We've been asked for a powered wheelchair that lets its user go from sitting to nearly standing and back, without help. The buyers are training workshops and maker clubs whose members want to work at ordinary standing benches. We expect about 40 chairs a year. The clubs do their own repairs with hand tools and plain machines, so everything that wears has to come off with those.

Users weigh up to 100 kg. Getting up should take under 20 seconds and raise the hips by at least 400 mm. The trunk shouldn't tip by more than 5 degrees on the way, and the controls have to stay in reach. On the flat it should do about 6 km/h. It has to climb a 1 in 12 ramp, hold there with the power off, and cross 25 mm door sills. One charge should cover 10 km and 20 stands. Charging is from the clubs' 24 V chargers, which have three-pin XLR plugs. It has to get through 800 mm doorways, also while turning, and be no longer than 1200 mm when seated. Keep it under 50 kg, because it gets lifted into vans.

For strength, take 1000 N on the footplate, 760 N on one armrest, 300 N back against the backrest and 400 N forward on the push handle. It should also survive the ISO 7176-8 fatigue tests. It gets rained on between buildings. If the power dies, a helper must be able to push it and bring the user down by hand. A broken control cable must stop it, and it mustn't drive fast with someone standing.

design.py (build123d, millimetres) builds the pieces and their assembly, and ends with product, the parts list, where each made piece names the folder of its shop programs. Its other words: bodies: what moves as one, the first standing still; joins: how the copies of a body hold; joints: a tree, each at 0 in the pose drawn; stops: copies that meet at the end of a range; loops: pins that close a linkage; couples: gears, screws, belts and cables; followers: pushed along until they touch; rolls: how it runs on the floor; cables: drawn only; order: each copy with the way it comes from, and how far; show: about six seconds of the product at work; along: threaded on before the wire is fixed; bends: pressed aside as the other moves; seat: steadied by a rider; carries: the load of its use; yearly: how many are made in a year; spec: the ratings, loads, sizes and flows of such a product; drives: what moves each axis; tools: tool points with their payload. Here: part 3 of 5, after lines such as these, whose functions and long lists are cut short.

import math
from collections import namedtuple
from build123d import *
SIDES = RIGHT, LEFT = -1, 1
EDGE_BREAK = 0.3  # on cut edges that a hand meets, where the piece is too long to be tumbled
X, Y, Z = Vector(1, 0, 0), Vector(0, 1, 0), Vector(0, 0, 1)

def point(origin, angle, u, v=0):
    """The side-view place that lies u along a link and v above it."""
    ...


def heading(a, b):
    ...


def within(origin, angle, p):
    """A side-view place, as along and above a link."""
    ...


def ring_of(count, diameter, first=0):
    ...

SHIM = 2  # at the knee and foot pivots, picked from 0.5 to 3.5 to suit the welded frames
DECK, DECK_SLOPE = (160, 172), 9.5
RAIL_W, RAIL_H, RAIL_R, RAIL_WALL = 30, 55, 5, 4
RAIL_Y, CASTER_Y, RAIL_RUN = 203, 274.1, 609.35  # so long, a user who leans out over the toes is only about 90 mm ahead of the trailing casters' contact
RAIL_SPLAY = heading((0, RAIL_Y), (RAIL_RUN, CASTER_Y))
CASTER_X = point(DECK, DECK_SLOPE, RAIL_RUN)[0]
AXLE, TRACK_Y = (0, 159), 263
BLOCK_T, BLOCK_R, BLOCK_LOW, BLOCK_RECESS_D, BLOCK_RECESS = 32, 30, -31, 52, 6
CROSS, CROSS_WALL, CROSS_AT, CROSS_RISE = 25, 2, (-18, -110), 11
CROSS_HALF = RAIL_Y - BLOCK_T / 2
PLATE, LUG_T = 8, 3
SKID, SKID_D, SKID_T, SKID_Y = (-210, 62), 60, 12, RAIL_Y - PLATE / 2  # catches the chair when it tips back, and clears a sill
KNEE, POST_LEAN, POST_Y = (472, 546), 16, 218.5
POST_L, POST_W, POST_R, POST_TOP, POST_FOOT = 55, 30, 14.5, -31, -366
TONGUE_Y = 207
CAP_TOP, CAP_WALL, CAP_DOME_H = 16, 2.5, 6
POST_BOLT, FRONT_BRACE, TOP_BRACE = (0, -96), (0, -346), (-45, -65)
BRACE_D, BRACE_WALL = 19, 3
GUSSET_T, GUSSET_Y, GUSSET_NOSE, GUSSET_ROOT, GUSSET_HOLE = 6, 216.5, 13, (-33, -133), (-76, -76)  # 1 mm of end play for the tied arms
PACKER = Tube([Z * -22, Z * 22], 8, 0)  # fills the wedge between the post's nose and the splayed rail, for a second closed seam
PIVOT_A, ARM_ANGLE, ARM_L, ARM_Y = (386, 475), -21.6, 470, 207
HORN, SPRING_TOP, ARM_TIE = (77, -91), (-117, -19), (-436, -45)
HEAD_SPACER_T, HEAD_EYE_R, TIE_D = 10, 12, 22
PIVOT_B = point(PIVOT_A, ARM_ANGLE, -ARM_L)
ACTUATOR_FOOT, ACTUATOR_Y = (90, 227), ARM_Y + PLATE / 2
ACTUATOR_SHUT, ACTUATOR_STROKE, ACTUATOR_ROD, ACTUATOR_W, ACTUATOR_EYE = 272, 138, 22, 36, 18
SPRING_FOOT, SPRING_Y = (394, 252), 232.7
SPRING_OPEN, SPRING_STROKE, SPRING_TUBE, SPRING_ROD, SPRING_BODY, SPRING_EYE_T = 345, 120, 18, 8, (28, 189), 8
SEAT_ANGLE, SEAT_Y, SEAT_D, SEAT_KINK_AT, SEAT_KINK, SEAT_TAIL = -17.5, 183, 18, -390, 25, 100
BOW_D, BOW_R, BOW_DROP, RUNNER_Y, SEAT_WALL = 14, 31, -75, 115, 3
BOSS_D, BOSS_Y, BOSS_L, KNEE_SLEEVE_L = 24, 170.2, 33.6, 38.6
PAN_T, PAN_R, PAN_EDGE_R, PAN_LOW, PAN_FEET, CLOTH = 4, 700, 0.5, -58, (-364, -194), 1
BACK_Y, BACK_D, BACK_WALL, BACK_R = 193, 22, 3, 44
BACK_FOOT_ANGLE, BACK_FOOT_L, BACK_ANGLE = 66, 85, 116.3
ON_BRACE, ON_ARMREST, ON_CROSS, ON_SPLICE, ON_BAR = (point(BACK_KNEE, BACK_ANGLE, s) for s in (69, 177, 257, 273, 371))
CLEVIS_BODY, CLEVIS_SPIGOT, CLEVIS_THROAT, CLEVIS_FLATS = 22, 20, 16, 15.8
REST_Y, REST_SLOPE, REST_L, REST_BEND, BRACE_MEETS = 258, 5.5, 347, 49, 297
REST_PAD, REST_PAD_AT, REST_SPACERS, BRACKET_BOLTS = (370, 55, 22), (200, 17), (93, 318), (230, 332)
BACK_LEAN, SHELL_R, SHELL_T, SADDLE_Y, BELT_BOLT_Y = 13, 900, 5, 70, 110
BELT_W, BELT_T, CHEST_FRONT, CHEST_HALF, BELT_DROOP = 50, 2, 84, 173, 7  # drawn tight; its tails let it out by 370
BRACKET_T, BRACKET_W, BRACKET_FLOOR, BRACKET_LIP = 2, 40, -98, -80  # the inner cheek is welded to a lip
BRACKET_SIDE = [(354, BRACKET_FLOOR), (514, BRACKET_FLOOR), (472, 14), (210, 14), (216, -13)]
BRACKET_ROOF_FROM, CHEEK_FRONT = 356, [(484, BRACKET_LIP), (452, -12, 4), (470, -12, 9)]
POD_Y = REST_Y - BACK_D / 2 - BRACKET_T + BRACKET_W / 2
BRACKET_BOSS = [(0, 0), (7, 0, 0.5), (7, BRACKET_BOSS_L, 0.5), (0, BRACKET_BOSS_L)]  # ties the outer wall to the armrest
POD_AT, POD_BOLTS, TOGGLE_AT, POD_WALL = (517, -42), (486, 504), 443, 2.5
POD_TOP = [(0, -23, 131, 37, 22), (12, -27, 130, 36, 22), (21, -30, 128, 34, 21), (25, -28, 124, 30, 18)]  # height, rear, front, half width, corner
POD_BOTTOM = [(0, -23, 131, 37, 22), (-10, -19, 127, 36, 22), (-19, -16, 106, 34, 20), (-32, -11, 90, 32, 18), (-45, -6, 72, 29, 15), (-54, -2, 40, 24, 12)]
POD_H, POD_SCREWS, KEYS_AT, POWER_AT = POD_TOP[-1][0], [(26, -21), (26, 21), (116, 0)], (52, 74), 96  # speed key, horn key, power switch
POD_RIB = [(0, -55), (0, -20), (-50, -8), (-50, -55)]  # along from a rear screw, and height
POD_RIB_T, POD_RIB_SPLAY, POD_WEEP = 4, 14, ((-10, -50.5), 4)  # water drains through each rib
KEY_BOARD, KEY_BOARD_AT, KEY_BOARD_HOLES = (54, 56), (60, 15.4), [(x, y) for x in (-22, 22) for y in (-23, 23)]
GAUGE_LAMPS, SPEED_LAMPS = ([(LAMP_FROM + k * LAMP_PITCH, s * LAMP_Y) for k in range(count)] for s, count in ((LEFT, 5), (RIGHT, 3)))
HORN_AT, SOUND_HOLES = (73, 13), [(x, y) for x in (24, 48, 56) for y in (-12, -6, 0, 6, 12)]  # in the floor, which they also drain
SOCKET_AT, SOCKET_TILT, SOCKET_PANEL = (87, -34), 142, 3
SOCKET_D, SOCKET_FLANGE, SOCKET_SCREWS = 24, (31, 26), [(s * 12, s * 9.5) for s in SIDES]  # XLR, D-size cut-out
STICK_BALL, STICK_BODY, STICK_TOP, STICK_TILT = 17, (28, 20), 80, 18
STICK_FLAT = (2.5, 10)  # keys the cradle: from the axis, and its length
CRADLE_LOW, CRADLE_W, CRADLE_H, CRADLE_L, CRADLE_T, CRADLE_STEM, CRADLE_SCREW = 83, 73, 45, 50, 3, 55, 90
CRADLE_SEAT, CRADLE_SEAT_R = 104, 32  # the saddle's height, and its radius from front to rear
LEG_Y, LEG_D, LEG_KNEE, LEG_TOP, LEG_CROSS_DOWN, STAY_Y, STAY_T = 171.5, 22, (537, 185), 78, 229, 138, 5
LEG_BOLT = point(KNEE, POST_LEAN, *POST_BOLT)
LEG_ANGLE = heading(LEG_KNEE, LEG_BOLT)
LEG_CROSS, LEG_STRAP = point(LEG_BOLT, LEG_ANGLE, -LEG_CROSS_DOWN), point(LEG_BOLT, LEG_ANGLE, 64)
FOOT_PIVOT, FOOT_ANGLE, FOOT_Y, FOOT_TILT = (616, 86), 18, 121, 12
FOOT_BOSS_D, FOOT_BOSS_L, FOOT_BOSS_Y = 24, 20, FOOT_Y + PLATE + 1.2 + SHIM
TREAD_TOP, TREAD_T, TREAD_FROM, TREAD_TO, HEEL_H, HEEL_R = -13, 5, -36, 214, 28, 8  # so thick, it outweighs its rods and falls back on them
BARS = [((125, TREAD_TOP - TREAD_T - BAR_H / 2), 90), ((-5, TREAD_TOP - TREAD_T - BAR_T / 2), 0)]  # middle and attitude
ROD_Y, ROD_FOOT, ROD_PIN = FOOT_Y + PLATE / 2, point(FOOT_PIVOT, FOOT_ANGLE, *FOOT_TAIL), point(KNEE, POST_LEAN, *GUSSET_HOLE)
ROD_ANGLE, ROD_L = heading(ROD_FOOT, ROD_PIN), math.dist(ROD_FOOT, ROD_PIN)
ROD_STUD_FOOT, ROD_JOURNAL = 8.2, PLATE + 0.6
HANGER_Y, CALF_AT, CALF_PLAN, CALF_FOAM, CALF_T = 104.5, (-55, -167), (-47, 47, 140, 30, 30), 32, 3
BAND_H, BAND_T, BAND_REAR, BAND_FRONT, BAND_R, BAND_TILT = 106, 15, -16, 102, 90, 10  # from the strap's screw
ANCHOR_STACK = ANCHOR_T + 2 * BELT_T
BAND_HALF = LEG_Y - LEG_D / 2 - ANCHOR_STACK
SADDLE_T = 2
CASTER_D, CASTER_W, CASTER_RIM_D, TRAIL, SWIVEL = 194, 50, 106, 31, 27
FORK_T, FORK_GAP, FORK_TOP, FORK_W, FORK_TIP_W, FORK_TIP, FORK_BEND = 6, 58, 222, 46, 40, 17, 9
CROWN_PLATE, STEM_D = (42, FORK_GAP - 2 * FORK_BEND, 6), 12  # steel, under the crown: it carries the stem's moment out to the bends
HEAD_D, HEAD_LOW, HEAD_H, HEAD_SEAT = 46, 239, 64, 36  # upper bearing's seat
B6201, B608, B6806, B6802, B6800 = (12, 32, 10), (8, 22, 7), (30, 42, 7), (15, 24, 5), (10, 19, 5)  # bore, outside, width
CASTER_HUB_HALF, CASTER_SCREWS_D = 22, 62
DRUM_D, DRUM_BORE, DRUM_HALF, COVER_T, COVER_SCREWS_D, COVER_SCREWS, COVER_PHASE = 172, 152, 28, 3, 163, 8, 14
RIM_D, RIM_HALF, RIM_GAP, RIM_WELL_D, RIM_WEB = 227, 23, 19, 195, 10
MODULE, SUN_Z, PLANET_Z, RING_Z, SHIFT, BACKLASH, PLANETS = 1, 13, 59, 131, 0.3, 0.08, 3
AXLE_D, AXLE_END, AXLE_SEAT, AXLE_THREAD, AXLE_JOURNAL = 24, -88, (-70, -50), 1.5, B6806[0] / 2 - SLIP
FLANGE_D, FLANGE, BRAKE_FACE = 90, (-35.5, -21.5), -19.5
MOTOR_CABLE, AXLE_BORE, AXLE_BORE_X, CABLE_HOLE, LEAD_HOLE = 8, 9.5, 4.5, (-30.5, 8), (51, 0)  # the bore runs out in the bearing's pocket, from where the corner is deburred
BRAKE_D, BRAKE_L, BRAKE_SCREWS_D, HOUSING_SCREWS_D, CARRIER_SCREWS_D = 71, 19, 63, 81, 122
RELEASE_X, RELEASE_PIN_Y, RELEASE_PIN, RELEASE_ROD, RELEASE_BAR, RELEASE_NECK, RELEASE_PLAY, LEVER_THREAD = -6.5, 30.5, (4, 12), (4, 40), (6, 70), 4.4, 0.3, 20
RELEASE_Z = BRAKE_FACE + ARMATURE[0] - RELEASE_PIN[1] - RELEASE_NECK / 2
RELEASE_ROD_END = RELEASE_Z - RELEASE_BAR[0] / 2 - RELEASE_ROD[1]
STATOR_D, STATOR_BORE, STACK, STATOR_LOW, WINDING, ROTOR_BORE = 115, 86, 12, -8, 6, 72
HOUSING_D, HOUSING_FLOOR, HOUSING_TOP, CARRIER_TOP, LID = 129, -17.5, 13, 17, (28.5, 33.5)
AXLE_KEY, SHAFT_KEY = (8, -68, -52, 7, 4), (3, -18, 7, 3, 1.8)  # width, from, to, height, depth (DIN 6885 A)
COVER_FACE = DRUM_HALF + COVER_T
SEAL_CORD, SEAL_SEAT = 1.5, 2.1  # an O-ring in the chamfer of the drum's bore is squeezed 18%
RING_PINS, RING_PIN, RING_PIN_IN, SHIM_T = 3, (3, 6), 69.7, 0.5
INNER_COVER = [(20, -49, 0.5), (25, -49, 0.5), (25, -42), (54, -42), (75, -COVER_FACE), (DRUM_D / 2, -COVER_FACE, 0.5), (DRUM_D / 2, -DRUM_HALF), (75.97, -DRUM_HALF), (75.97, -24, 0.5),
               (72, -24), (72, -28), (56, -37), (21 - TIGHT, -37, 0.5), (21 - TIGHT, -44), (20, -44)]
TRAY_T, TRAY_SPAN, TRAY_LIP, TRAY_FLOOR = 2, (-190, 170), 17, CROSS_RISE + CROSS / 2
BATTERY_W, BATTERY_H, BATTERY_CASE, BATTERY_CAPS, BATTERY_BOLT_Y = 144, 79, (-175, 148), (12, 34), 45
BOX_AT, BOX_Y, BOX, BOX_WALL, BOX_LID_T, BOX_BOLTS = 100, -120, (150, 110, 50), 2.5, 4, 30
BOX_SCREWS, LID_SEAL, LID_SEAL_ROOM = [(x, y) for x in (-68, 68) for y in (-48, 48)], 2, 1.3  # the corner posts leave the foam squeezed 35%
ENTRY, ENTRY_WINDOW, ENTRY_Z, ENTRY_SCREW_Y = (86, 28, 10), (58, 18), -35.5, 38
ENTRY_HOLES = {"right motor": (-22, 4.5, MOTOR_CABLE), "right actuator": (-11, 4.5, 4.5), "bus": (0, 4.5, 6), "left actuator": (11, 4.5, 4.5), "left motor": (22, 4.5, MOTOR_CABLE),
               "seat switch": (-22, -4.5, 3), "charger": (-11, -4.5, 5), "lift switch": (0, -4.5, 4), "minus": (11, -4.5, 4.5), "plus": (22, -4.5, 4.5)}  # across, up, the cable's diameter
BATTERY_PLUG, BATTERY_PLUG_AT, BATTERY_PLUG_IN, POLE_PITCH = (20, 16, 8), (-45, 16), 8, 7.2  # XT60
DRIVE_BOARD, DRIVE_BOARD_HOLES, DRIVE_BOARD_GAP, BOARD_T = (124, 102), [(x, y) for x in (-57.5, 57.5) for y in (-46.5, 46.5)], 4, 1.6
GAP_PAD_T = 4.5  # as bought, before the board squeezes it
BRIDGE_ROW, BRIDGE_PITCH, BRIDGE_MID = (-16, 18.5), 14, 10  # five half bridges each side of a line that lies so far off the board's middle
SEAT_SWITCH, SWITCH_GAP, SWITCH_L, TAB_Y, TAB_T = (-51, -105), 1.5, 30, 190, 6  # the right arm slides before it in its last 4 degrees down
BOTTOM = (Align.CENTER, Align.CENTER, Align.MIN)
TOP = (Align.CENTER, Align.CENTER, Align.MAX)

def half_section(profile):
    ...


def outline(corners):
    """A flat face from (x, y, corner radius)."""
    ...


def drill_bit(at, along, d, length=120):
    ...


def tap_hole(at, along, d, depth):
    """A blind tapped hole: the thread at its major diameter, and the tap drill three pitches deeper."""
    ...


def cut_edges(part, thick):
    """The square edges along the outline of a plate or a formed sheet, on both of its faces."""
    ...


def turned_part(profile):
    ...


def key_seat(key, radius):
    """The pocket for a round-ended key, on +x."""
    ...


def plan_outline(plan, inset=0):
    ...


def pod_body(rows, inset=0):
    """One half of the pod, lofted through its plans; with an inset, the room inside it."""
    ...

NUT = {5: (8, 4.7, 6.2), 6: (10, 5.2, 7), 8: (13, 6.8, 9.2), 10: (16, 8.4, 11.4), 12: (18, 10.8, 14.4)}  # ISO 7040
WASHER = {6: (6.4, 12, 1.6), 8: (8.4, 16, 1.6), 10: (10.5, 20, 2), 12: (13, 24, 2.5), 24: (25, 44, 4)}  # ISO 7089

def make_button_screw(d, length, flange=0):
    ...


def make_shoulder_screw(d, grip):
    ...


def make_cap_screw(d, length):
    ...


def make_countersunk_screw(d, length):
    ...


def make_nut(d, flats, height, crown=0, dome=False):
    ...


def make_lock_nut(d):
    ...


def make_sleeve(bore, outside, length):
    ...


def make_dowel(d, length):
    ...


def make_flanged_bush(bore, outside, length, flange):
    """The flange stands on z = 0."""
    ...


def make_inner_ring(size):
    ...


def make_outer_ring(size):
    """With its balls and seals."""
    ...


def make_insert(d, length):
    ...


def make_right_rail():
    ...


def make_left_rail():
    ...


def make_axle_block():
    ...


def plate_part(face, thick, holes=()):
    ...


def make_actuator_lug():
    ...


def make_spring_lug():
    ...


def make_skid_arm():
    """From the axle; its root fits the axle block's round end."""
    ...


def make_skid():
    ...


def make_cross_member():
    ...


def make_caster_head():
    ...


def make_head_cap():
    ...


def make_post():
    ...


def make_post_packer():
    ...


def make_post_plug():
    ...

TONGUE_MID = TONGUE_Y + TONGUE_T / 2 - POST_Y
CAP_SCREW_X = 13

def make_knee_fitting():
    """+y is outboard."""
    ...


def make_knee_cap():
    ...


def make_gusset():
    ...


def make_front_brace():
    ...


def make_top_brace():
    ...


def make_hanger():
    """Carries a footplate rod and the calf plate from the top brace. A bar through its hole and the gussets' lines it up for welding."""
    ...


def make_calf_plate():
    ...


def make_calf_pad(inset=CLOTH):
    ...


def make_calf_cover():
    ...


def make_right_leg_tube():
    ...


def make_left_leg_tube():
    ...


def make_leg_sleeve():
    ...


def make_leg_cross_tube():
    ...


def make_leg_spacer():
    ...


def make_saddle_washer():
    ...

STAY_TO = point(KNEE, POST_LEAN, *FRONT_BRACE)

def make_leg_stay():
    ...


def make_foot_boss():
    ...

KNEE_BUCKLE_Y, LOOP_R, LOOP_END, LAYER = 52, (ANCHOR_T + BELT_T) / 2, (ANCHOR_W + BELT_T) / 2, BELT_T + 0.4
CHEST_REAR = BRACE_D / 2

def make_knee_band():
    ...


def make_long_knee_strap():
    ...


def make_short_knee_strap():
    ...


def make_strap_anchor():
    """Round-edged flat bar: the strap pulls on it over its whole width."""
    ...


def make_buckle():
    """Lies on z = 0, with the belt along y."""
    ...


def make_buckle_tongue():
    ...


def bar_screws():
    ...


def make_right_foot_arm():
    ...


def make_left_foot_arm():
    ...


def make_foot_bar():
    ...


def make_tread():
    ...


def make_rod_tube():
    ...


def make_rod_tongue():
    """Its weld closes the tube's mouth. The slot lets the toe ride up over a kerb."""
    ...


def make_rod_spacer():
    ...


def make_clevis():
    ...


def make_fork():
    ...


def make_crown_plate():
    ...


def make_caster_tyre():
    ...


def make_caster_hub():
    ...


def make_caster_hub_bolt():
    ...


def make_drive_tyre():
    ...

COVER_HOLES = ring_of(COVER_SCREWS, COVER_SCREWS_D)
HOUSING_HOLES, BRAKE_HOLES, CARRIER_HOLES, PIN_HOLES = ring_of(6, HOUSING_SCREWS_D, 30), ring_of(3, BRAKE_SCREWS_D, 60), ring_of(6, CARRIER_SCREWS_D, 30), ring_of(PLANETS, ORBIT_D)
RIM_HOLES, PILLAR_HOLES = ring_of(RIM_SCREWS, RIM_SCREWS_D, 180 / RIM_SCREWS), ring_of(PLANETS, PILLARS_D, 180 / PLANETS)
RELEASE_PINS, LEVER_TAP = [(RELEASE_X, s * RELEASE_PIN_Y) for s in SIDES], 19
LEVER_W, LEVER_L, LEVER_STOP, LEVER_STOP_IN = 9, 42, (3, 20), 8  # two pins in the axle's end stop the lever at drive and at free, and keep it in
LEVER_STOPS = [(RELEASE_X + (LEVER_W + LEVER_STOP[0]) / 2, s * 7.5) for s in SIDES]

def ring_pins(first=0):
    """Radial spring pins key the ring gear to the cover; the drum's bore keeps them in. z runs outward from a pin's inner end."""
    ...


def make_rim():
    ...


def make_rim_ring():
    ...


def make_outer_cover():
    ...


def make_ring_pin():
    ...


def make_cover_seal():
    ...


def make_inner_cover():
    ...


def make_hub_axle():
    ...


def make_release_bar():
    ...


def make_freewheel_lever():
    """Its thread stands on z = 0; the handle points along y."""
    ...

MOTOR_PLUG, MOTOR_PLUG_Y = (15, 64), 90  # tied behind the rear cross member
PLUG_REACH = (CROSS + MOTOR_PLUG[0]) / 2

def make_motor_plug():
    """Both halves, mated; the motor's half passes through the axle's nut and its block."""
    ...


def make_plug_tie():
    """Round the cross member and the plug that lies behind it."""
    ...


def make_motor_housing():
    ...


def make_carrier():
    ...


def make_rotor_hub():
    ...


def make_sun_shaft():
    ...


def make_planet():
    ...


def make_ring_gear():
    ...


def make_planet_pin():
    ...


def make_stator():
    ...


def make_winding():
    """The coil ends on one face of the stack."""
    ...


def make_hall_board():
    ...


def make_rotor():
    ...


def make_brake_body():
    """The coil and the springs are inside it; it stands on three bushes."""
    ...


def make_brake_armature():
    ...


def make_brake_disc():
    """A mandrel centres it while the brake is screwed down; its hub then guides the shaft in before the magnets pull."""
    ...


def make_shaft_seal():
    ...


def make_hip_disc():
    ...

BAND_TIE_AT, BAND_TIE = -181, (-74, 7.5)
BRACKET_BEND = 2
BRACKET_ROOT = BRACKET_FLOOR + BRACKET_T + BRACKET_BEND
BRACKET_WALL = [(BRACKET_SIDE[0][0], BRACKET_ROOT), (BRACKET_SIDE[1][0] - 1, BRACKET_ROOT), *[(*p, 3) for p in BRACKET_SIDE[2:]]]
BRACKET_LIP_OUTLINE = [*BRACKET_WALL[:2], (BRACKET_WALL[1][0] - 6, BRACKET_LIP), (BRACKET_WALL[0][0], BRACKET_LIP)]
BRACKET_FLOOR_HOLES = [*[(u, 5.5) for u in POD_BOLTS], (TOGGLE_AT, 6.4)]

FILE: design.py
def make_joystick_bracket():
    half, t, r = BRACKET_W / 2, BRACKET_T, BRACKET_BEND
    with BuildPart() as bracket:
        with BuildSketch(Plane.YZ.offset(BRACKET_WALL[0][0])):
            add(outline([(-half, BRACKET_ROOT), (-half, BRACKET_FLOOR, r + t), (half, BRACKET_FLOOR, r + t), (half, BRACKET_ROOT), (half - t, BRACKET_ROOT), (half - t, BRACKET_FLOOR + t, r), (t - half, BRACKET_FLOOR + t, r), (t - half, BRACKET_ROOT)]))
        extrude(amount=BRACKET_WALL[1][0] - BRACKET_WALL[0][0])
        extrude(Plane.XZ.offset(half - t) * outline(BRACKET_WALL), t, dir=-Y)
        extrude(Plane.XZ.offset(-half) * outline(BRACKET_LIP_OUTLINE), t, dir=-Y)
        chamfer(cut_edges(bracket.part, t), EDGE_BREAK)
        add([drill_bit((u, 0, BRACKET_FLOOR), Z, d, 10) for u, d in BRACKET_FLOOR_HOLES], mode=Mode.SUBTRACT)
    return bracket.part


def make_bracket_cheek():
    return plate_part(outline([BRACKET_LIP_OUTLINE[-1], *CHEEK_FRONT, *BRACKET_WALL[2:]]), BRACKET_T, [((u, 0), 5.5) for u in BRACKET_BOLTS])


def make_bracket_roof():
    """Closes the top ahead of the armrest tube."""
    front, half = BRACKET_SIDE[2][0] - 3, BRACKET_W / 2 - BRACKET_T
    return plate_part(outline([(BRACKET_ROOF_FROM, -half), (front, -half), (front, half), (BRACKET_ROOF_FROM, half)]), BRACKET_T)


def make_bracket_boss():
    with BuildPart() as boss:
        revolve(half_section(BRACKET_BOSS), Axis.Z)
        add(tap_hole((0, 0, 0), Z, 5, 8.5), mode=Mode.SUBTRACT)
    return boss.part


STICK_SCREWS = [(x, y) for x in (-10.5, 10.5) for y in (-10.5, 10.5)]
POD_FOOT = BRACKET_FLOOR + BRACKET_T - POD_AT[1]
SOCKET = Pos(SOCKET_AT[0], 0, SOCKET_AT[1]) * Rot(0, SOCKET_TILT, 0)

def make_pod_top():
    roof, board = POD_H - POD_WALL, KEY_BOARD_AT[1] + BOARD_T
    with BuildPart() as top:
        add(pod_body(POD_TOP))
        add(pod_body(POD_TOP, POD_WALL), mode=Mode.SUBTRACT)
        with BuildSketch():  # the seam's bead
            add(plan_outline((POD_TOP[0][1] - 0.5, POD_TOP[0][2] + 2, POD_TOP[0][3] + 1.5, 14, 24)))
            add(plan_outline((POD_TOP[0][1] + 1.5, POD_TOP[0][2] - 1.5, POD_TOP[0][3] - 1.5, 13, 21)), mode=Mode.SUBTRACT)
        extrude(amount=2)
        for places, low in ((POD_SCREWS, 0), ([(KEY_BOARD_AT[0] + x, y) for x, y in KEY_BOARD_HOLES], board)):
            with Locations(*[(*p, low) for p in places]):
                Cylinder(3.6, roof + 0.5 - low, align=BOTTOM)
                Cylinder(1.15, min(roof + 1.5 - low, 12), align=BOTTOM, mode=Mode.SUBTRACT)
        with Locations((0, 0, POD_H)):
            Cylinder(8.5, 10, mode=Mode.SUBTRACT)
            with Locations(*[(x, 0) for x in (*KEYS_AT, POWER_AT)]):
                Cylinder(6.3, 10, mode=Mode.SUBTRACT)
            with Locations(*GAUGE_LAMPS, *SPEED_LAMPS):
                Cylinder(1.6, 10, mode=Mode.SUBTRACT)
            with Locations(*STICK_SCREWS):
                CounterSinkHole(1.7, 3.36, 4, 90)
    return top.part


def pod_rib(s):
    """Carries the pod's overhang from a rear screw's column back into the foot."""
    with BuildPart(mode=Mode.PRIVATE) as rib:
        with BuildSketch(Plane.XZ):
            add(outline(POD_RIB))
            with Locations(POD_WEEP[0]):
                Circle(POD_WEEP[1] / 2, mode=Mode.SUBTRACT)
        extrude(amount=POD_RIB_T / 2, both=True)
    return Pos(*POD_SCREWS[s > 0]) * Rot(0, 0, s * POD_RIB_SPLAY) * rib.part & pod_body(POD_BOTTOM, 1)


def make_pod_bottom():
    with BuildPart() as bottom:
        add(pod_body(POD_BOTTOM))
        with Locations((-16, 0, POD_FOOT)):  # the foot that lies in the bracket
            Box(46, BRACKET_W - 2 * BRACKET_T - 4, 14, align=BOTTOM)
        add(pod_body(POD_BOTTOM, POD_WALL), mode=Mode.SUBTRACT)
        add([pod_rib(s) for s in SIDES])
        with Locations(SOCKET):  # a flat panel, with the socket's flange behind it
            Box(*[size + 4 for size in SOCKET_FLANGE], SOCKET_PANEL + 2, align=TOP)
            Box(*[size + 4 for size in SOCKET_FLANGE], 8, align=BOTTOM, mode=Mode.SUBTRACT)
            with Locations((0, 0, -SOCKET_PANEL)):
                Box(*[size + 0.8 for size in SOCKET_FLANGE], 10, align=TOP, mode=Mode.SUBTRACT)
            Cylinder(SOCKET_D / 2, 30, mode=Mode.SUBTRACT)
            with Locations(*SOCKET_SCREWS):
                Cylinder(1.7, 10, mode=Mode.SUBTRACT)
        with Locations(*[(*p, POD_BOTTOM[-1][0]) for p in SOUND_HOLES]):
            Cylinder(1.25, 12, align=BOTTOM, mode=Mode.SUBTRACT)
        for p in POD_SCREWS:
            add(Solid.make_cylinder(5.5, 60, Plane((*p, -60))) & pod_body(POD_BOTTOM, 1))
        split(bisect_by=Plane.XY, keep=Keep.BOTTOM)
        with Locations(*[(*p, -5) for p in POD_SCREWS]):
            Cylinder(3.3, 60, align=TOP, mode=Mode.SUBTRACT)
            Cylinder(1.7, 12, mode=Mode.SUBTRACT)
        with Locations(*[(u - POD_AT[0], 0, POD_FOOT) for u in POD_BOLTS]):
            Cylinder(3, 11, align=BOTTOM, mode=Mode.SUBTRACT)
        add(drill_bit((-12, 0, -28), X, 14, 20), mode=Mode.SUBTRACT)  # cable way
    return bottom.part


def make_stick_base():
    size, height = STICK_BODY
    with BuildPart() as base:
        with Locations((0, 0, POD_H - POD_WALL)):
            Box(size, size, height, align=TOP)
            with Locations(*STICK_SCREWS):
                Cylinder(1.5, 8, align=TOP, mode=Mode.SUBTRACT)
        with Locations((0, 0, STICK_BALL)):
            Sphere(5.55, mode=Mode.SUBTRACT)
            Cone(3.6, 7.6, 8, align=BOTTOM, mode=Mode.SUBTRACT)
    return base.part


def make_stick():
    with BuildPart() as stick:
        with Locations((0, 0, STICK_BALL)):
            Sphere(5.5)
            Cylinder(3, STICK_TOP - STICK_BALL, align=BOTTOM)
        with Locations((0, 0, STICK_TOP)):
            Cylinder(1.5, 8, align=TOP, mode=Mode.SUBTRACT)
            with Locations((STICK_FLAT[0] + 1, 0)):
                Box(2, 6, STICK_FLAT[1], align=TOP, mode=Mode.SUBTRACT)
    return stick.part


def make_stick_boot():
    folds = [(21, 0), (21, 2), (13, 4.5), (21, 8), (11.5, 12), (18, 16), (9.5, 19.5), (13.5, 23), (7, 26), (6, CRADLE_STEM - POD_H)]
    return turned_part([*folds, (2.8, folds[-1][1]), (2.8, 27), *[(r - 2, z) for r, z in folds[-2:1:-1]], (19, 1), (19, 0)])


def cradle_body(inset):
    """A saddle between two round ears; with an inset, the room under it, open below and at both ends."""
    axis, half, length, low = CRADLE_SEAT - CRADLE_SEAT_R, CRADLE_W / 2, CRADLE_L / 2 - inset, CRADLE_LOW - inset
    top, seat, flank = CRADLE_LOW + CRADLE_H - inset, CRADLE_SEAT_R - inset, half - 10 + inset
    with BuildPart(mode=Mode.PRIVATE) as body:
        with BuildSketch(Plane.XZ):
            add(outline([(-length, low, 2.5 * (not inset)), (length, low, 2.5 * (not inset)), (length - 1, top, 23 - inset), (1 - length, top, 23 - inset)]))
        extrude(amount=half + inset, both=True)
        hollow = outline([(90, flank + 8), (seat, flank, 20 + inset), (seat, -flank, 20 + inset), (90, -flank - 8)])
        add(Solid.revolve(hollow, 360, Axis.Y).moved(Pos(0, 0, axis)), mode=Mode.SUBTRACT)
    return body.part


def make_cradle():
    with BuildPart() as cradle:
        add(cradle_body(0))
        add(cradle_body(CRADLE_T), mode=Mode.SUBTRACT)
        with Locations((0, 0, CRADLE_STEM)):
            Cylinder(6.5, CRADLE_SEAT - 1.5 - CRADLE_STEM, align=BOTTOM)
            Cylinder(3.15, STICK_TOP - CRADLE_STEM, align=BOTTOM, mode=Mode.SUBTRACT)
        with Locations((STICK_FLAT[0] + 1.15, 0, STICK_TOP)):
            Box(2, 6, STICK_FLAT[1] - 0.5, align=TOP)
        with Locations((0, 0, CRADLE_SCREW)):
            CounterSinkHole(1.7, 3.36, 12, 90)
            Cylinder(3.5, CRADLE_H, align=BOTTOM, mode=Mode.SUBTRACT)
    return cradle.part


def make_key_cap():
    """Its skirt stands on the key board, round the switch."""
    floor = KEY_BOARD_AT[1] + BOARD_T - POD_H
    return turned_part([(0, floor + 2.2), (2, floor + 2.2), (2, -3.6), (6.3, -3.6), (6.3, floor), (7.5, floor), (7.5, -POD_WALL), (6, -POD_WALL), (6, 1.2, 0.8), (0, 1.2)])


def make_power_switch():
    """The panel's outside is z = 0."""
    return turned_part([(0, -20), (5, -20), (5, -13), (6, -13), (6, 0), (7, 0), (7, 1.2, 0.6), (4.6, 1.2), (4.6, 0.8), (4.4, 0.8), (4.4, 1.4, 0.3), (0, 1.4)])


def make_light_pipe():
    return turned_part([(0, -6.5), (1.5, -6.5), (1.5, 0), (2, 0), (2, 0.6, 0.4), (0, 0.6)])


def make_charging_socket():
    """The panel's outside is z = 0."""
    r = SOCKET_D / 2 - 0.2
    with BuildPart() as socket:
        revolve(half_section([(0, -22), (10.5, -22), (10.5, -5.5), (r, -5.5), (r, 0.5, 0.5), (9.6, 0.5), (9.6, -12), (7.9, -12), (7.9, 0), (0, 0)]), Axis.Z)
        with BuildSketch(Plane.XY.offset(-SOCKET_PANEL)):
            RectangleRounded(*SOCKET_FLANGE, 3.5)
            Circle(r, mode=Mode.SUBTRACT)
            with Locations(*SOCKET_SCREWS):
                Circle(1.5, mode=Mode.SUBTRACT)
        extrude(amount=-2.5)
        with PolarLocations(4, 3):
            Cylinder(1.2, 16, mode=Mode.SUBTRACT)
    return socket.part


def make_toggle_switch():
    """The panel's outside is z = 0."""
    with BuildPart() as switch:
        with Locations((0, 0, -BRACKET_T)):
            Box(13, 12, 15, align=TOP)
            Cylinder(3, BRACKET_T + 6.5, align=BOTTOM)
        with Locations((0, 0, 5)):
            Cone(1.1, 1.5, 12, align=BOTTOM)
    return switch.part


def board_part(size, holes):
    with BuildPart() as board:
        Box(*size, BOARD_T, align=BOTTOM)
        with Locations(*holes):
            Cylinder(1.6, 5, mode=Mode.SUBTRACT)
    return board.part


def make_key_board():
    return board_part(KEY_BOARD, KEY_BOARD_HOLES)


# ---------------------------------------------------------------- battery and controller
TRAY_HALF = BATTERY_W / 2 + 3 + TRAY_T
BATTERY_BOLTS = [(u, s * BATTERY_BOLT_Y) for u in CROSS_AT for s in SIDES]


def make_battery_tray():
    half, t = TRAY_HALF, TRAY_T
    with BuildPart() as tray:
        with BuildSketch(Plane.YZ.offset(TRAY_SPAN[0])):
            add(outline([(-half, TRAY_LIP), (-half, 0, 2 * t), (half, 0, 2 * t), (half, TRAY_LIP), (half - t, TRAY_LIP), (half - t, t, t), (t - half, t, t), (t - half, TRAY_LIP)]))
        extrude(amount=TRAY_SPAN[1] - TRAY_SPAN[0])
        chamfer(cut_edges(tray.part, t), EDGE_BREAK)
        with Locations(*BATTERY_BOLTS):
            Cylinder(3.3, 10, mode=Mode.SUBTRACT)
    return tray.part


def make_battery_case():
    with BuildPart() as case:
        with BuildSketch(Plane.YZ.offset(BATTERY_CASE[0])):
            RectangleRounded(BATTERY_W, BATTERY_H, 6, align=(Align.CENTER, Align.MIN))
            with Locations(*[(s * BATTERY_W / 2, z) for s in SIDES for z in (48, 60)], *[(y, BATTERY_H) for y in (-50, 50)]):
                Rectangle(2, 2, mode=Mode.SUBTRACT)  # flutes
        extrude(amount=BATTERY_CASE[1] - BATTERY_CASE[0])
        with Locations(*BATTERY_BOLTS):
            Cylinder(3, 11, align=BOTTOM, mode=Mode.SUBTRACT)
    return case.part


def make_battery_cap(length):
    with BuildPart() as cap:
        with BuildSketch(Plane.YZ):
            RectangleRounded(BATTERY_W + 1, BATTERY_H + 1, 6, align=(Align.CENTER, Align.MIN))
        extrude(amount=length)
        chamfer(cap.faces().sort_by(Axis.X)[-1].edges(), 3)
    return cap.part


def make_battery_nose():
    with BuildPart() as nose:
        add(make_battery_cap(BATTERY_CAPS[1]))
        with Locations((BATTERY_CAPS[1], *BATTERY_PLUG_AT)):
            Box(2 * BATTERY_PLUG_IN, *[size - 0.06 for size in BATTERY_PLUG[1:]], mode=Mode.SUBTRACT)
    return nose.part


def make_battery_plug():
    with BuildPart() as plug:
        with Locations((-BATTERY_PLUG_IN, 0)):
            Box(*BATTERY_PLUG, align=(Align.MIN, Align.CENTER, Align.CENTER))
        add([drill_bit((0, s * POLE_PITCH / 2, 0), X, ENTRY_HOLES["plus"][2]) for s in SIDES], mode=Mode.SUBTRACT)
    return plug.part


BOX_BOLT_HOLES = [(CROSS_AT[0] - BOX_AT, s * BOX_BOLTS) for s in SIDES]
BREAKER_AT = (20, BOX[1] / 2, -38)


def make_controller_lid():
    """Also the bridges' heat sink."""
    rear, front, half = BOX_BOLT_HOLES[0][0] - 12, BOX[0] / 2, BOX[1] / 2
    return plate_part(plan_outline((rear, front, half, 4, 4)), BOX_LID_T, [*[(p, 6.6) for p in BOX_BOLT_HOLES], *[(p, 4.5) for p in BOX_SCREWS], *[(p, 3) for p in DRIVE_BOARD_HOLES]])


def box_rim():
    with BuildSketch(mode=Mode.PRIVATE) as rim:
        RectangleRounded(*BOX[:2], 4)
        RectangleRounded(BOX[0] - 2 * BOX_WALL, BOX[1] - 2 * BOX_WALL, 2, mode=Mode.SUBTRACT)
    return rim.face()


def make_lid_seal():
    with BuildPart() as seal:
        extrude(box_rim(), LID_SEAL)
    return seal.part


def make_controller_box():
    length, width, height = BOX
    with BuildPart() as box:
        with BuildSketch():
            RectangleRounded(length, width, 4)
        extrude(amount=-height)
        with BuildSketch():
            RectangleRounded(length - 2 * BOX_WALL, width - 2 * BOX_WALL, 2)
            with Locations(*[(x + math.copysign(2, x), y + math.copysign(2, y)) for x, y in BOX_SCREWS]):
                RectangleRounded(14, 14, 4, mode=Mode.SUBTRACT)
        extrude(amount=BOX_WALL - height, mode=Mode.SUBTRACT)
        with Locations(*[(-length / 2, s * (ENTRY_SCREW_Y + 3), BOX_WALL - height) for s in SIDES]):  # bosses for the cable entry
            Box(12, 16, height - BOX_WALL + ENTRY_Z + 5, align=(Align.MIN, Align.CENTER, Align.MIN))
        with Locations(*BOX_SCREWS):
            Cylinder(2.5, 10, align=TOP, mode=Mode.SUBTRACT)
        extrude(box_rim(), -LID_SEAL_ROOM, mode=Mode.SUBTRACT)
        with BuildSketch(Plane.YZ.offset(-length / 2)):
            with Locations((0, ENTRY_Z)):
                RectangleRounded(*ENTRY_WINDOW, 3)
        extrude(amount=BOX_WALL, mode=Mode.SUBTRACT)
        add([drill_bit((-length / 2, s * ENTRY_SCREW_Y, ENTRY_Z), X, 5, 20) for s in SIDES] + [drill_bit(BREAKER_AT, Y, 10.4, 10)], mode=Mode.SUBTRACT)
    return box.part


def make_cable_entry():
    """It parts along its rows, so that cables come out with their plugs on."""
    with BuildPart() as entry:
        with BuildSketch(Plane.YZ):
            RectangleRounded(*ENTRY[:2], 4)
            for y, z, d in [*ENTRY_HOLES.values(), *[(s * ENTRY_SCREW_Y, 0, 4.5) for s in SIDES]]:
                with Locations((y, z)):
                    Circle(d / 2, mode=Mode.SUBTRACT)
        extrude(amount=-ENTRY[2])
    return entry.part


def make_breaker():
    """The panel's outside is z = 0."""
    with BuildPart() as breaker:
        with Locations((0, 0, -BOX_WALL)):
            Box(29, 14, 30, align=TOP)
            Cylinder(5, 10, align=BOTTOM)
            Cylinder(3, 15, align=BOTTOM)
    return breaker.part


def make_drive_board():
    return board_part(DRIVE_BOARD, DRIVE_BOARD_HOLES)


def make_gap_pad():
    with BuildPart() as pad:
        Box(5 * BRIDGE_PITCH, 14, GAP_PAD_T, align=BOTTOM)
    return pad.part


def make_switch_tab():
    span = math.dist(TOP_BRACE, SEAT_SWITCH)
    return plate_part(outline([(-15, -15, 15), (span + 10, -15, 10), (span + 10, 15, 10), (-15, 15, 15)]), TAB_T, [((0, 0), BRACE_D + 0.2), ((span, 0), 8)])


def make_seat_switch():
    """The sensing face is z = 0."""
    return turned_part([(0, 0), (4, 0, 0.4), (4, SWITCH_L, 0.4), (0, SWITCH_L)])


# ---------------------------------------------------------------- places
FLIP = Rot(180, 0, 0)


def frame(at, angle, y=0):
    """x along a link, z above it."""
    return Pos(at[0], y, at[1]) * Rot(0, -angle, 0)


def plate(at, angle, s, inner, thick):
    """An upright plate on side s, its inner face at that y."""
    return frame(at, angle, s * inner + thick * (s > 0)) * Rot(90, 0, 0)


def outward(at, s, y, angle=0):
    return frame(at, angle, s * y) * Rot(-90 * s, 0, 0)


def inward(at, s, y):
    return outward(at, -s, -y)


def about(s):
    """Turns a piece of the left side round for the right."""
    return Rot(0, 0, 0 if s > 0 else 180)


def up(z):
    return Pos(0, 0, z)


def packer_place(s):
    """On the deck: the rod touches the rail's inner face and the post's nose."""
    r, ends = PACKER.d / 2, []
    low, high = (within(DECK, DECK_SLOPE, point(KNEE, POST_LEAN, POST_L / 2 - POST_R, z)) for z in (POST_FOOT, POST_TOP))
    for end in PACKER.points:
        nose = (low[0] + (high[0] - low[0]) * (end.Z - low[1]) / (high[1] - low[1]), POST_Y + POST_W / 2 - POST_R)
        along, across = within((0, RAIL_Y), RAIL_SPLAY, nose)
        u, y = point((0, RAIL_Y), RAIL_SPLAY, along + math.sqrt((POST_R + r) ** 2 - (across + RAIL_W / 2 + r) ** 2) + 0.1, -RAIL_W / 2 - r)
        ends.append(Vector(u, s * y, end.Z))
    return Plane((ends[0] + ends[1]) / 2, z_dir=ends[1] - ends[0]).location


ON_DECK, ON_POST, ON_SEAT, ON_FOOT, ON_BACK = frame(DECK, DECK_SLOPE), frame(KNEE, POST_LEAN), frame(KNEE, SEAT_ANGLE), frame(FOOT_PIVOT, FOOT_ANGLE), frame(PIVOT_B, 0)
ON_REST, ON_BACK_CROSS, ON_BAND = ON_BACK * frame(ON_ARMREST, REST_SLOPE), ON_BACK * frame(ON_CROSS, BACK_LEAN), frame(LEG_STRAP, BAND_TILT)
ON_BELT, FORWARD = ON_BACK_CROSS * Rot(0, BELT_DROOP, 0), Rot(0, 90, 0)
ON_SHELL, ON_BRACKET = ON_BACK_CROSS * FORWARD * Rot(0, 0, 180), ON_REST * Pos(0, -POD_Y, 0)
ON_POD, ON_BOX = ON_BRACKET * Pos(POD_AT[0], 0, POD_AT[1]), ON_DECK * Pos(BOX_AT, BOX_Y, CROSS_RISE - CROSS / 2 - BOX_LID_T)
ON_TRAY, ON_CALF = ON_DECK * up(TRAY_FLOOR), ON_POST * Pos(CALF_AT[0], 0, CALF_AT[1]) * FORWARD
KNEE_BUCKLE, CHEST_BUCKLE = ON_BAND * Pos(BAND_FRONT + BELT_T, KNEE_BUCKLE_Y, 0) * FORWARD * Rot(0, 0, 180), ON_BELT * Pos(CHEST_FRONT, 0, 0) * FORWARD
TOGGLE, BREAKER = ON_BRACKET * Pos(TOGGLE_AT, 0, BRACKET_FLOOR) * FLIP, ON_BOX * Pos(*BREAKER_AT) * Rot(-90, 0, 0)
ON_ENTRY, PLUG = ON_BOX * Pos(-BOX[0] / 2, 0, ENTRY_Z), ON_TRAY * Pos(BATTERY_CASE[1] + BATTERY_CAPS[1], BATTERY_PLUG_AT[0], TRAY_T + BATTERY_PLUG_AT[1])
ON_BRIDGES = ON_BOX * Pos(0, -BRIDGE_MID, 0)
PLUG_TIES = [ON_DECK * inward((CROSS_AT[1], CROSS_RISE), s, MOTOR_PLUG_Y) for s in SIDES]
MOTOR_PLUGS = [tie * Pos(-PLUG_REACH, 0, -MOTOR_PLUG[1] / 2) for tie in PLUG_TIES]
HUBS = [outward(AXLE, s, TRACK_Y, DECK_SLOPE) for s in SIDES]
WHEELS = [h * Rot(0, 0, COVER_PHASE - DECK_SLOPE) for h in HUBS]
ORBITS = [h * Pos(*p) for h in HUBS for p in PIN_HOLES]
CASTERS = [Pos(CASTER_X, s * CASTER_Y, 0) * Rot(0, 0, SWIVEL) for s in SIDES]
ROLLERS = [c * Pos(-TRAIL, 0, CASTER_D / 2) * Rot(90, 0, 0) for c in CASTERS]
KNEE_TOPS = [ON_POST * Pos(0, s * POST_Y, 0) * about(s) for s in SIDES]
PAN_FOOT_PLACES = [ON_SEAT * Pos(u, s * RUNNER_Y, BOW_DROP) * about(s) for s in SIDES for u in PAN_FEET]
SADDLES = [ON_SHELL * about(s) * Pos(0, SADDLE_Y, 0) for s in SIDES]
SADDLE_TABS = [p * about(s) for p in SADDLES for s in SIDES]
HEAD_BEARINGS = [c * up(HEAD_LOW + z) for c in CASTERS for z in (0, HEAD_SEAT)]
ROLLER_BEARINGS = [r * up(z) for r in ROLLERS for z in (CASTER_HUB_HALF - B608[2], -CASTER_HUB_HALF)]
ROTOR_BEARINGS = [h * up(z) for h in HUBS for z in (BRAKE_FACE - B6800[2], CARRIER_TOP - B6800[2])]
ARM_OUT, LUG_Y = ARM_Y + PLATE, ARM_Y - HEAD_SPACER_T - PLATE
SPRING_LUGS = (SPRING_Y - SPRING_EYE_T / 2 - 0.5 - LUG_T, SPRING_Y + SPRING_EYE_T / 2 + 0.5)
GRIP_A, GRIP_D, GRIP_CLEVIS, GRIP_SPRING, GRIP_FOOT = 16, 50, 16, 15, 32  # shoulder lengths; those of A and D end 0.6 short of the washer, so that the nut clamps the sleeve
A_HEAD, D_HEAD, ACTUATOR_HEAD = GUSSET_Y + GUSSET_T, TONGUE_Y - KNEE_SLEEVE_L, ACTUATOR_Y + ACTUATOR_EYE / 2 - 0.1
FOOT_BOSS_OUT = FOOT_BOSS_Y + FOOT_BOSS_L
LEG_IN, LEG_OUT = LEG_Y - LEG_D / 2, LEG_Y + LEG_D / 2
TIE_AT = point(PIVOT_A, ARM_ANGLE, *ARM_TIE)
UPPER_TIE = ON_BACK * frame(point(ON_BRACE, heading(ON_BRACE, point(ON_ARMREST, REST_SLOPE, BRACE_MEETS)), 100), heading(ON_BRACE, point(ON_ARMREST, REST_SLOPE, BRACE_MEETS)), -REST_Y) * FORWARD
LOWER_TIE = ON_BACK * frame(point((0, 0), BACK_FOOT_ANGLE, 46), BACK_FOOT_ANGLE - 90, -BACK_Y) * Rot(0, 0, 215)
ARM_BAND = frame(point(PIVOT_A, ARM_ANGLE, BAND_TIE_AT), ARM_ANGLE, -ARM_OUT)

if __name__ == "__main__":
    button = {size: make_button_screw(*size) for size in [(3, 8), (3, 10), (3, 22), (4, 10), (4, 12), (4, 16), (4, 25), (5, 12), (5, 16), (5, 20), (5, 30), (5, 35), (6, 12), (6, 16), (8, 30), (8, 80),
                                                          (6, 8, 13.6), (6, 12, 13.6), (6, 35, 13.6), (6, 40, 13.6), (8, 80, 17.8)]}
    sunk = {size: make_countersunk_screw(*size) for size in [(3, 8), (3, 10), (3, 16), (4, 10), (4, 12), (5, 16), (5, 25)]}
    nut = {d: make_lock_nut(d) for d in NUT}
    washer = {d: make_sleeve(*size) for d, size in WASHER.items()}
    inner, outer = ({size: ring(size) for size in (B6201, B608, B6806, B6802, B6800)} for ring in (make_inner_ring, make_outer_ring))
    clevis_pin, clevis, insert, planet, disc = make_shoulder_screw(8, GRIP_CLEVIS), make_clevis(), make_insert(5, 8), make_planet(), make_hip_disc()
    each = lambda piece, places: [place * piece for place in places]
    assembly = Compound(children=[
        # base frame
        ON_DECK * Pos(0, -RAIL_Y, 0) * Rot(0, 0, -RAIL_SPLAY) * make_right_rail(),  # Right rail-1
        ON_DECK * Pos(0, RAIL_Y, 0) * Rot(0, 0, RAIL_SPLAY) * make_left_rail(),  # Left rail-1
        *each(make_axle_block(), [plate(DECK, DECK_SLOPE, s, CROSS_HALF, BLOCK_T) for s in SIDES]),  # Axle block
        *each(make_cross_member(), [ON_DECK * Pos(u, 0, CROSS_RISE) for u in CROSS_AT]),  # Cross member
        *each(make_skid_arm(), [plate(AXLE, 0, s, SKID_Y, PLATE) for s in SIDES]),  # Skid arm
        *each(make_skid(), [outward(SKID, s, SKID_Y + PLATE) for s in SIDES]),  # Skid
        *each(button[8, 30], [outward(SKID, s, SKID_Y + PLATE + SKID_T) for s in SIDES]),  # Skid screw
        *each(nut[8], [inward(SKID, s, SKID_Y) for s in SIDES]),  # Skid nut
        *each(make_actuator_lug(), [plate(ACTUATOR_FOOT, DECK_SLOPE, s, ARM_Y, PLATE) for s in SIDES]),  # Actuator lug
        *each(make_spring_lug(), [plate(SPRING_FOOT, DECK_SLOPE, s, y, LUG_T) for s in SIDES for y in SPRING_LUGS]),  # Spring lug
        *each(make_caster_head(), [c * up(HEAD_LOW) for c in CASTERS]),  # Caster head
        *each(make_head_cap(), [c * up(HEAD_LOW + HEAD_H) for c in CASTERS]),  # Head cap
        *each(make_post(), KNEE_TOPS),  # Post
        *each(make_post_packer(), [ON_DECK * packer_place(s) for s in SIDES]),  # Post packer
        *each(make_post_plug(), [k * up(POST_FOOT) for k in KNEE_TOPS]),  # Post plug
        *each(make_knee_fitting(), KNEE_TOPS),  # Knee fitting
        *each(make_knee_cap(), KNEE_TOPS),  # Knee cap
        *each(sunk[4, 10], [k * Pos(CAP_SCREW_X, TONGUE_MID, CAP_TOP) for k in KNEE_TOPS]),  # Knee cap screw
        *each(make_gusset(), [plate(KNEE, POST_LEAN, s, GUSSET_Y, GUSSET_T) for s in SIDES]),  # Gusset
        ON_POST * frame(FRONT_BRACE, 0) * make_front_brace(),  # Front brace-1
        ON_POST * frame(TOP_BRACE, 0) * make_top_brace(),  # Top brace-1
        *each(make_hanger(), [plate(KNEE, POST_LEAN, s, HANGER_Y, PLATE) for s in SIDES]),  # Hanger
        ON_CALF * up(-CALF_T) * make_calf_plate(),  # Calf plate-1
        ON_CALF * make_calf_pad(),  # Calf pad-1
        ON_CALF * make_calf_cover(),  # Calf cover-1
        Location() * make_right_leg_tube(),  # Right leg tube-1
        Location() * make_left_leg_tube(),  # Left leg tube-1
        *each(make_leg_sleeve(), [frame(LEG_CROSS, LEG_ANGLE, s * LEG_Y) * about(s) for s in SIDES]),  # Leg sleeve
        *each(make_saddle_washer(), [outward(LEG_BOLT, s, LEG_OUT, LEG_ANGLE) for s in SIDES]),  # Saddle washer
        frame(LEG_CROSS, 0) * make_leg_cross_tube(),  # Leg cross tube-1
        *each(make_leg_stay(), [plate(LEG_CROSS, heading(LEG_CROSS, STAY_TO), s, STAY_Y, STAY_T) for s in SIDES]),  # Leg stay
        *each(make_foot_boss(), [outward(FOOT_PIVOT, s, FOOT_BOSS_Y) for s in SIDES]),  # Foot boss
        *each(make_leg_spacer(), [outward(LEG_BOLT, s, LEG_OUT + SADDLE_T) for s in SIDES]),  # Leg spacer
        *each(button[8, 80], [outward(LEG_BOLT, s, POST_Y + POST_W / 2) for s in SIDES]),  # Leg bolt
        *each(make_nut(8, 13, 6.4, 16, True), [inward(LEG_BOLT, s, LEG_IN) for s in SIDES]),  # Dome nut
        ON_BAND * make_knee_band(),  # Knee band-1
        ON_BAND * make_long_knee_strap(),  # Long knee strap-1
        ON_BAND * FLIP * make_short_knee_strap(),  # Short knee strap-1
        *each(make_buckle(), [KNEE_BUCKLE, CHEST_BUCKLE]),  # Buckle
        *each(make_buckle_tongue(), [KNEE_BUCKLE, CHEST_BUCKLE]),  # Buckle tongue
        *each(make_strap_anchor(), [*[outward(LEG_STRAP, s, LEG_IN - ANCHOR_STACK / 2, BAND_TILT) for s in SIDES], *[ON_BELT * Pos(CHEST_REAR + ANCHOR_STACK / 2, s * BELT_BOLT_Y, 0) * FORWARD * Rot(0, 0, 90) for s in SIDES]]),  # Strap anchor
        *each(button[6, 40, 13.6], [*[inward(LEG_STRAP, s, BAND_HALF) for s in SIDES], *[ON_BELT * Pos(CHEST_REAR + ANCHOR_STACK, s * BELT_BOLT_Y, 0) * FORWARD for s in SIDES]]),  # Strap screw
        *each(nut[6], [*[outward(LEG_STRAP, s, LEG_OUT) for s in SIDES], *[ON_BELT * Pos(-CHEST_REAR, s * BELT_BOLT_Y, 0) * FORWARD * FLIP for s in SIDES]]),  # Strap nut
        plate(point(KNEE, POST_LEAN, *TOP_BRACE), POST_LEAN + heading(TOP_BRACE, SEAT_SWITCH), RIGHT, TAB_Y, TAB_T) * make_switch_tab(),  # Switch tab-1
        inward(point(KNEE, POST_LEAN, *SEAT_SWITCH), RIGHT, ARM_Y - SWITCH_GAP) * make_seat_switch(),  # Seat switch-1
        inward(point(KNEE, POST_LEAN, *SEAT_SWITCH), RIGHT, TAB_Y) * make_nut(8, 13, 4),  # Seat switch nut-1
        # footplate
        plate(FOOT_PIVOT, FOOT_ANGLE, RIGHT, FOOT_Y, PLATE) * make_right_foot_arm(),  # Right foot arm-1
        plate(FOOT_PIVOT, FOOT_ANGLE, LEFT, FOOT_Y, PLATE) * make_left_foot_arm(),  # Left foot arm-1

        *each(make_foot_bar(), [ON_FOOT * frame(*bar) for bar in BARS]),  # Foot bar
        ON_FOOT * up(TREAD_TOP - TREAD_T) * make_tread(),  # Tread-1
        *each(sunk[5, 16], [outward(point(FOOT_PIVOT, FOOT_ANGLE, *p), s, FOOT_Y + PLATE) for s in SIDES for p in bar_screws()]),  # Foot bar screw
        *each(make_flanged_bush(8, 10, 9, 15), [outward(FOOT_PIVOT, s, FOOT_Y + PLATE) for s in SIDES]),  # Foot bush
        *each(make_sleeve(8.1, 14, SHIM), [inward(FOOT_PIVOT, s, FOOT_BOSS_Y) for s in SIDES]),  # Foot shim
        *each(make_shoulder_screw(8, GRIP_FOOT), [inward(FOOT_PIVOT, s, FOOT_BOSS_OUT - GRIP_FOOT) for s in SIDES]),  # Foot pin
        *each(washer[6], [outward(FOOT_PIVOT, s, FOOT_BOSS_OUT) for s in SIDES]),  # Foot washer
        *each(nut[6], [outward(FOOT_PIVOT, s, FOOT_BOSS_OUT + WASHER[6][2]) for s in SIDES]),  # Foot nut
        *each(clevis, [*[frame(ROD_FOOT, ROD_ANGLE - 90, s * ROD_Y) for s in SIDES], *[frame(PIVOT_B, BACK_FOOT_ANGLE - 90, s * BACK_Y) for s in SIDES]]),  # Clevis
        *each(make_sleeve(8.04, 10, PLATE), [*[outward(ROD_FOOT, s, FOOT_Y) for s in SIDES], *[outward(PIVOT_B, s, LUG_Y) for s in SIDES]]),  # Clevis bush
        *each(clevis_pin, [outward(at, s, y + CLEVIS_FLATS / 2) for at, y in ((ROD_FOOT, ROD_Y), (PIVOT_B, BACK_Y)) for s in SIDES]),  # Clevis pin
        *each(nut[6], [inward(ROD_FOOT, s, ROD_Y + CLEVIS_FLATS / 2 - GRIP_CLEVIS) for s in SIDES]),  # Clevis nut
        *each(make_rod_tube(), [frame(ROD_FOOT, ROD_ANGLE - 90, s * ROD_Y) for s in SIDES]),  # Rod tube
        *each(make_rod_tongue(), [plate(ROD_FOOT, ROD_ANGLE, s, FOOT_Y, PLATE) for s in SIDES]),  # Rod tongue
        *each(button[6, 35, 13.6], [outward(ROD_PIN, s, HANGER_Y + PLATE + ROD_STUD_FOOT + ROD_JOURNAL) for s in SIDES]),  # Rod pin
        *each(washer[6], [inward(ROD_PIN, s, HANGER_Y) for s in SIDES]),  # Rod washer
        *each(nut[6], [inward(ROD_PIN, s, HANGER_Y - WASHER[6][2]) for s in SIDES]),  # Rod nut
        *each(make_rod_spacer(), [outward(ROD_PIN, s, HANGER_Y + PLATE) for s in SIDES]),  # Rod spacer
        # casters
        *each(make_fork(), CASTERS),  # Fork
        *each(make_crown_plate(), [c * up(FORK_TOP - FORK_T) * FLIP for c in CASTERS]),  # Crown plate
        *each(make_cap_screw(STEM_D, 100), [c * up(FORK_TOP - FORK_T - CROWN_PLATE[2]) * FLIP for c in CASTERS]),  # Stem bolt
        *each(washer[STEM_D], [c * up(FORK_TOP) for c in CASTERS]),  # Stem washer
        *each(make_sleeve(12.2, 18, HEAD_LOW - FORK_TOP - WASHER[STEM_D][2]), [c * up(FORK_TOP + WASHER[STEM_D][2]) for c in CASTERS]),  # Stem collar
        *each(make_sleeve(12.2, 18, HEAD_SEAT - B6201[2]), [c * up(HEAD_LOW + B6201[2]) for c in CASTERS]),  # Stem spacer
        *each(nut[12], [c * up(HEAD_LOW + HEAD_SEAT + B6201[2]) for c in CASTERS]),  # Stem nut
        *each(inner[B6201], HEAD_BEARINGS),  # Head bearing inner
        *each(outer[B6201], HEAD_BEARINGS),  # Head bearing outer
        *each(make_caster_tyre(), ROLLERS),  # Caster tyre
        *each(make_caster_hub(), [r * Rot(0, 0, 15) for r in ROLLERS]),  # Caster hub
        *each(make_caster_hub_bolt(), [r * Pos(*p) for r in ROLLERS for p in ring_of(4, CASTER_SCREWS_D, 15)]),  # Caster hub bolt
        *each(inner[B608], ROLLER_BEARINGS),  # Caster bearing inner
        *each(outer[B608], ROLLER_BEARINGS),  # Caster bearing outer
        *each(make_sleeve(8.2, 12, 2 * (CASTER_HUB_HALF - B608[2])), [r * up(B608[2] - CASTER_HUB_HALF) for r in ROLLERS]),  # Caster spacer
        *each(make_sleeve(8.2, 12, FORK_GAP / 2 - CASTER_HUB_HALF), [r * up(z) for r in ROLLERS for z in (CASTER_HUB_HALF, -FORK_GAP / 2)]),  # Caster collar
        *each(button[8, 80, 17.8], [r * up(FORK_GAP / 2 + FORK_T) for r in ROLLERS]),  # Caster axle
        *each(nut[8], [r * FLIP * up(FORK_GAP / 2 + FORK_T) for r in ROLLERS]),  # Caster nut
        # hub motors
        *each(make_drive_tyre(), WHEELS),  # Drive tyre
        *each(make_rim(), WHEELS),  # Rim
        *each(make_rim_ring(), [w * up(-RIM_HALF) for w in WHEELS]),  # Rim ring
        *each(button[5, 12], [w * Pos(*p, -RIM_HALF) * FLIP for w in WHEELS for p in RIM_HOLES]),  # Rim screw
        *each(make_outer_cover(), WHEELS),  # Outer cover
        *each(make_inner_cover(), WHEELS),  # Inner cover
        *each(button[4, 10], [w * Pos(*p) * turn * up(COVER_FACE) for w in WHEELS for turn in (Location(), FLIP) for p in COVER_HOLES]),  # Cover screw
        *each(make_ring_gear(), HUBS),  # Ring gear
        *each(make_ring_pin(), [w * place for w in WHEELS for place in ring_pins()]),  # Ring pin
        *each(make_cover_seal(), [w * up(s * (DRUM_HALF - 0.4 * SEAL_CORD)) for w in WHEELS for s in SIDES]),  # Cover seal
        *each(make_sleeve(MOTOR_CABLE - 0.1, AXLE_BORE + 0.4, 8), [h * Pos(AXLE_BORE_X, 0, AXLE_END) for h in HUBS]),  # Axle seal
        *each(make_motor_plug(), MOTOR_PLUGS),  # Motor plug
        *each(make_plug_tie(), PLUG_TIES),  # Plug tie
        *each(make_sleeve(15.1, 21, SHIM_T), [h * up(LID[1] + 1 - SHIM_T) for h in HUBS]),  # Stub shim
        *each(make_shaft_seal(), [h * up(INNER_COVER[0][1]) for h in HUBS]),  # Shaft seal
        *each(inner[B6806], [h * up(INNER_COVER[-1][1]) for h in HUBS]),  # Axle bearing inner
        *each(outer[B6806], [h * up(INNER_COVER[-1][1]) for h in HUBS]),  # Axle bearing outer
        *each(inner[B6802], [h * up(LID[1] + 1) for h in HUBS]),  # Stub bearing inner
        *each(outer[B6802], [h * up(LID[1] + 1) for h in HUBS]),  # Stub bearing outer
        *each(make_hub_axle(), HUBS),  # Hub axle
        *each(key_seat(AXLE_KEY, AXLE_D / 2), [h * Rot(0, 0, 90) for h in HUBS]),  # Axle key
        *each(washer[AXLE_D], [h * up(AXLE_SEAT[0]) * FLIP for h in HUBS]),  # Axle washer
        *each(make_nut(AXLE_D, 36, 12), [h * up(AXLE_SEAT[0] - WASHER[AXLE_D][2]) * FLIP for h in HUBS]),  # Axle nut
        *each(make_motor_housing(), HUBS),  # Motor housing
        *each(sunk[4, 12], [h * Pos(*p, HOUSING_FLOOR) for h in HUBS for p in HOUSING_HOLES]),  # Housing screw
        *each(make_brake_body(), [h * up(BRAKE_FACE) for h in HUBS]),  # Brake body
        *each(make_brake_armature(), [h * up(BRAKE_FACE) for h in HUBS]),  # Brake armature
        *each(make_brake_disc(), [h * up(BRAKE_FACE) for h in HUBS]),  # Brake disc
        *each(button[3, 22], [h * Pos(*p, BRAKE_FACE + BRAKE_L - 3) for h in HUBS for p in BRAKE_HOLES]),  # Brake screw
        *each(make_dowel(*RELEASE_PIN), [h * Pos(*p, RELEASE_Z + RELEASE_NECK / 2) for h in HUBS for p in RELEASE_PINS]),  # Release pin
        *each(make_release_bar(), [h * Pos(RELEASE_X, 0, RELEASE_Z) * Rot(90, 0, 0) for h in HUBS]),  # Release bar
        *each(make_dowel(*RELEASE_ROD), [h * Pos(RELEASE_X, 0, RELEASE_ROD_END) for h in HUBS]),  # Release rod
        *each(make_freewheel_lever(), [h * Pos(RELEASE_X, 0, RELEASE_ROD_END - RELEASE_PLAY - LEVER_THREAD) for h in HUBS]),  # Freewheel lever
        *each(make_dowel(*LEVER_STOP), [h * Pos(*p, AXLE_END + LEVER_STOP_IN - LEVER_STOP[1]) for h in HUBS for p in LEVER_STOPS]),  # Lever stop
        *each(make_stator(), [h * up(STATOR_LOW) for h in HUBS]),  # Stator
        *each(make_winding(), [h * place for h in HUBS for place in (up(STATOR_LOW + STACK), up(STATOR_LOW) * FLIP)]),  # Winding
        *each(make_hall_board(), [h * up(STATOR_LOW - WINDING - 1.2) * Rot(0, 0, 10) for h in HUBS]),  # Hall board
        *each(make_rotor(), [h * up(STATOR_LOW - 2) for h in HUBS]),  # Rotor
        *each(make_rotor_hub(), HUBS),  # Rotor hub
        *each(make_sun_shaft(), HUBS),  # Sun shaft
        *each(key_seat(SHAFT_KEY, 5), HUBS),  # Shaft key
        *each(inner[B6800], ROTOR_BEARINGS),  # Rotor bearing inner
        *each(outer[B6800], ROTOR_BEARINGS),  # Rotor bearing outer
        *each(make_carrier(), HUBS),  # Carrier
        *each(sunk[3, 10], [h * Pos(*p, CARRIER_TOP) for h in HUBS for p in CARRIER_HOLES]),  # Carrier screw
        *each(make_planet_pin(), ORBITS),  # Planet pin
        *each(planet, [o * Rot(0, 0, k % PLANETS * 360 / PLANETS * (1 + SUN_Z / PLANET_Z)) for k, o in enumerate(ORBITS)]),  # Planet
